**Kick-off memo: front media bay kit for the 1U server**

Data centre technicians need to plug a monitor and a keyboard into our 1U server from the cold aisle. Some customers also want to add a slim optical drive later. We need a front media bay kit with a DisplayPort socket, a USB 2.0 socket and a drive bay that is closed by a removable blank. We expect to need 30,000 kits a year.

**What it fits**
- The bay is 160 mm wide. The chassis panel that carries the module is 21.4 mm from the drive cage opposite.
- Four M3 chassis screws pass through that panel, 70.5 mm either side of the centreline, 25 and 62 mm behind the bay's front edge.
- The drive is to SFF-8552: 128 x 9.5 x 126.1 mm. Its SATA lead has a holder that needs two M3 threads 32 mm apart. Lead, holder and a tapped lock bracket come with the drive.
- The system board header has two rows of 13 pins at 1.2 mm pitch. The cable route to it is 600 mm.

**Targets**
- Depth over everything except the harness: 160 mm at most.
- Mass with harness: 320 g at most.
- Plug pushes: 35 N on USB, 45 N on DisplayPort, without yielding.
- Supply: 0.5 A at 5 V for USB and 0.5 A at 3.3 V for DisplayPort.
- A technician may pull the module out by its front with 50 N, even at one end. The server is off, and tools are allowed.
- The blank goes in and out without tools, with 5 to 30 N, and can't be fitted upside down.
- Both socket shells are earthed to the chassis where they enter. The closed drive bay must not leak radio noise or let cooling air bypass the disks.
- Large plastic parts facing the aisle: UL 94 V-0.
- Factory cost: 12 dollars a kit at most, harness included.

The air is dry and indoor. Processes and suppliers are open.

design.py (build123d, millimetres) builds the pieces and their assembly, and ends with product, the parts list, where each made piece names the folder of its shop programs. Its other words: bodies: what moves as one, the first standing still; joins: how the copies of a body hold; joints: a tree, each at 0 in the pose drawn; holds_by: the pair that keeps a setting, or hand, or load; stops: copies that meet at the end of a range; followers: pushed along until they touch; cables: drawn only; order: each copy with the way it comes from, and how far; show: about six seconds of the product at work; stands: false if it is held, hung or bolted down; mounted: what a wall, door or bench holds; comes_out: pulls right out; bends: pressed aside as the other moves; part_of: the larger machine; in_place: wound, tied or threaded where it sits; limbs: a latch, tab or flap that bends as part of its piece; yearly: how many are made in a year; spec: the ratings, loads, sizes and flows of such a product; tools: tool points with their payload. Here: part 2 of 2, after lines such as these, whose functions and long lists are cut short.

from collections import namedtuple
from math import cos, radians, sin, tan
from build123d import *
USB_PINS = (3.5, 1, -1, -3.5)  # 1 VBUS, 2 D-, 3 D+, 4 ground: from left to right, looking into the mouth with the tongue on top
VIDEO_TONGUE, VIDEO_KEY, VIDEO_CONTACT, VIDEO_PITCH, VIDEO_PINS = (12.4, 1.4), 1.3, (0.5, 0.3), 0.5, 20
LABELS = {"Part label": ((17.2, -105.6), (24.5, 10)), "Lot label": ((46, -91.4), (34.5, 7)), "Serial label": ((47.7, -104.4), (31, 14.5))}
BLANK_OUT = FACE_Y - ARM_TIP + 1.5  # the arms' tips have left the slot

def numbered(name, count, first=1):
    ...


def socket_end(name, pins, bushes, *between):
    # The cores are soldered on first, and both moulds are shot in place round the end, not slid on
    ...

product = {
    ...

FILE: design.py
    "order": [
        {"put": ["Tray-1"]},
        {"put": ["Left rail-1"], "path": [[0, 0, -0.6], [0, 1, 0], [-110, 0, 0]]},
        {"put": ["Right rail-1"], "path": [[0, 0, -0.6], [30, 0, 0]]},
        {"put": ["Bezel-1"], "from": [0, 1, 0], "travel": 30},
        {"put": numbered("Bezel screw", 3), "from": [0, 1, 0], "travel": 15},
        socket_end("USB", len(USB_PINS), numbered("Ear bush", 2)),
        {"put": ["@USB"], "path": [[0, -24, 0], [10, 0, 0], [0, 0, 20]]},
        socket_end("Video", VIDEO_PINS, numbered("Ear bush", 2, 3), {"put": ["Solder board-1"], "from": [0, -1, 0], "travel": 15}),
        {"put": ["@Video"], "path": [[0, -24, 0], [0, 0, 20]]},
        {"put": numbered("Socket screw", 4), "from": [0, -1, 0], "travel": 130},
        {"group": "filler", "steps": [{"put": ["Blank shield-1"]}, {"put": ["Drive blank-1"], "from": [0, 1, 0], "travel": 30}]},
        {"put": ["@filler"], "from": [0, 1, 0], "travel": 30},
        {"put": [f"{name}-1" for name in ("Cable clip", *LABELS)], "from": [0, 0, 1], "travel": 20},
        {"put": ["Shrink sleeve-1"], "in_place": "threaded"},
        {"put": ["Board plug-1"], "from": [0, 0, 1], "travel": 20},
        {"put": [*numbered("Tape wrap", 2), "End wrap-1", "Cable tag-1"], "in_place": "wound"},
    ],
    "show": [{"move": {"blank": BLANK_OUT}, "seconds": 3}, {"move": {"blank": 0}, "seconds": 3}],
    # The watts pass through, 0.5 A at 5 V and at 3.3 V, and aren't heat
    "spec": {"volts": 5, "watts": 4.2, "grams": 280, "amps": {"USB contact-1": 0.5, "Video contact-20": 0.5},  # the grams include the cables
             "mates": [["USB shell-1", "USB 2.0 type A receptacle"], ["Video shell-1", "DisplayPort receptacle"], ["Left rail-1", "M3"],
                       ["Right rail-1", "M3"], ["Tray-1", "M3"], ["Tray-1", "SFF-8552 slim optical bay"]],
             "swap": {"pull": [0, 1, 0], "grip": "Bezel-1", "tools": True},
             "loads": [{"on": "USB shell-1", "newtons": 35, "way": [0, -1, 0]}, {"on": "Video shell-1", "newtons": 45, "way": [0, -1, 0]}]},
}
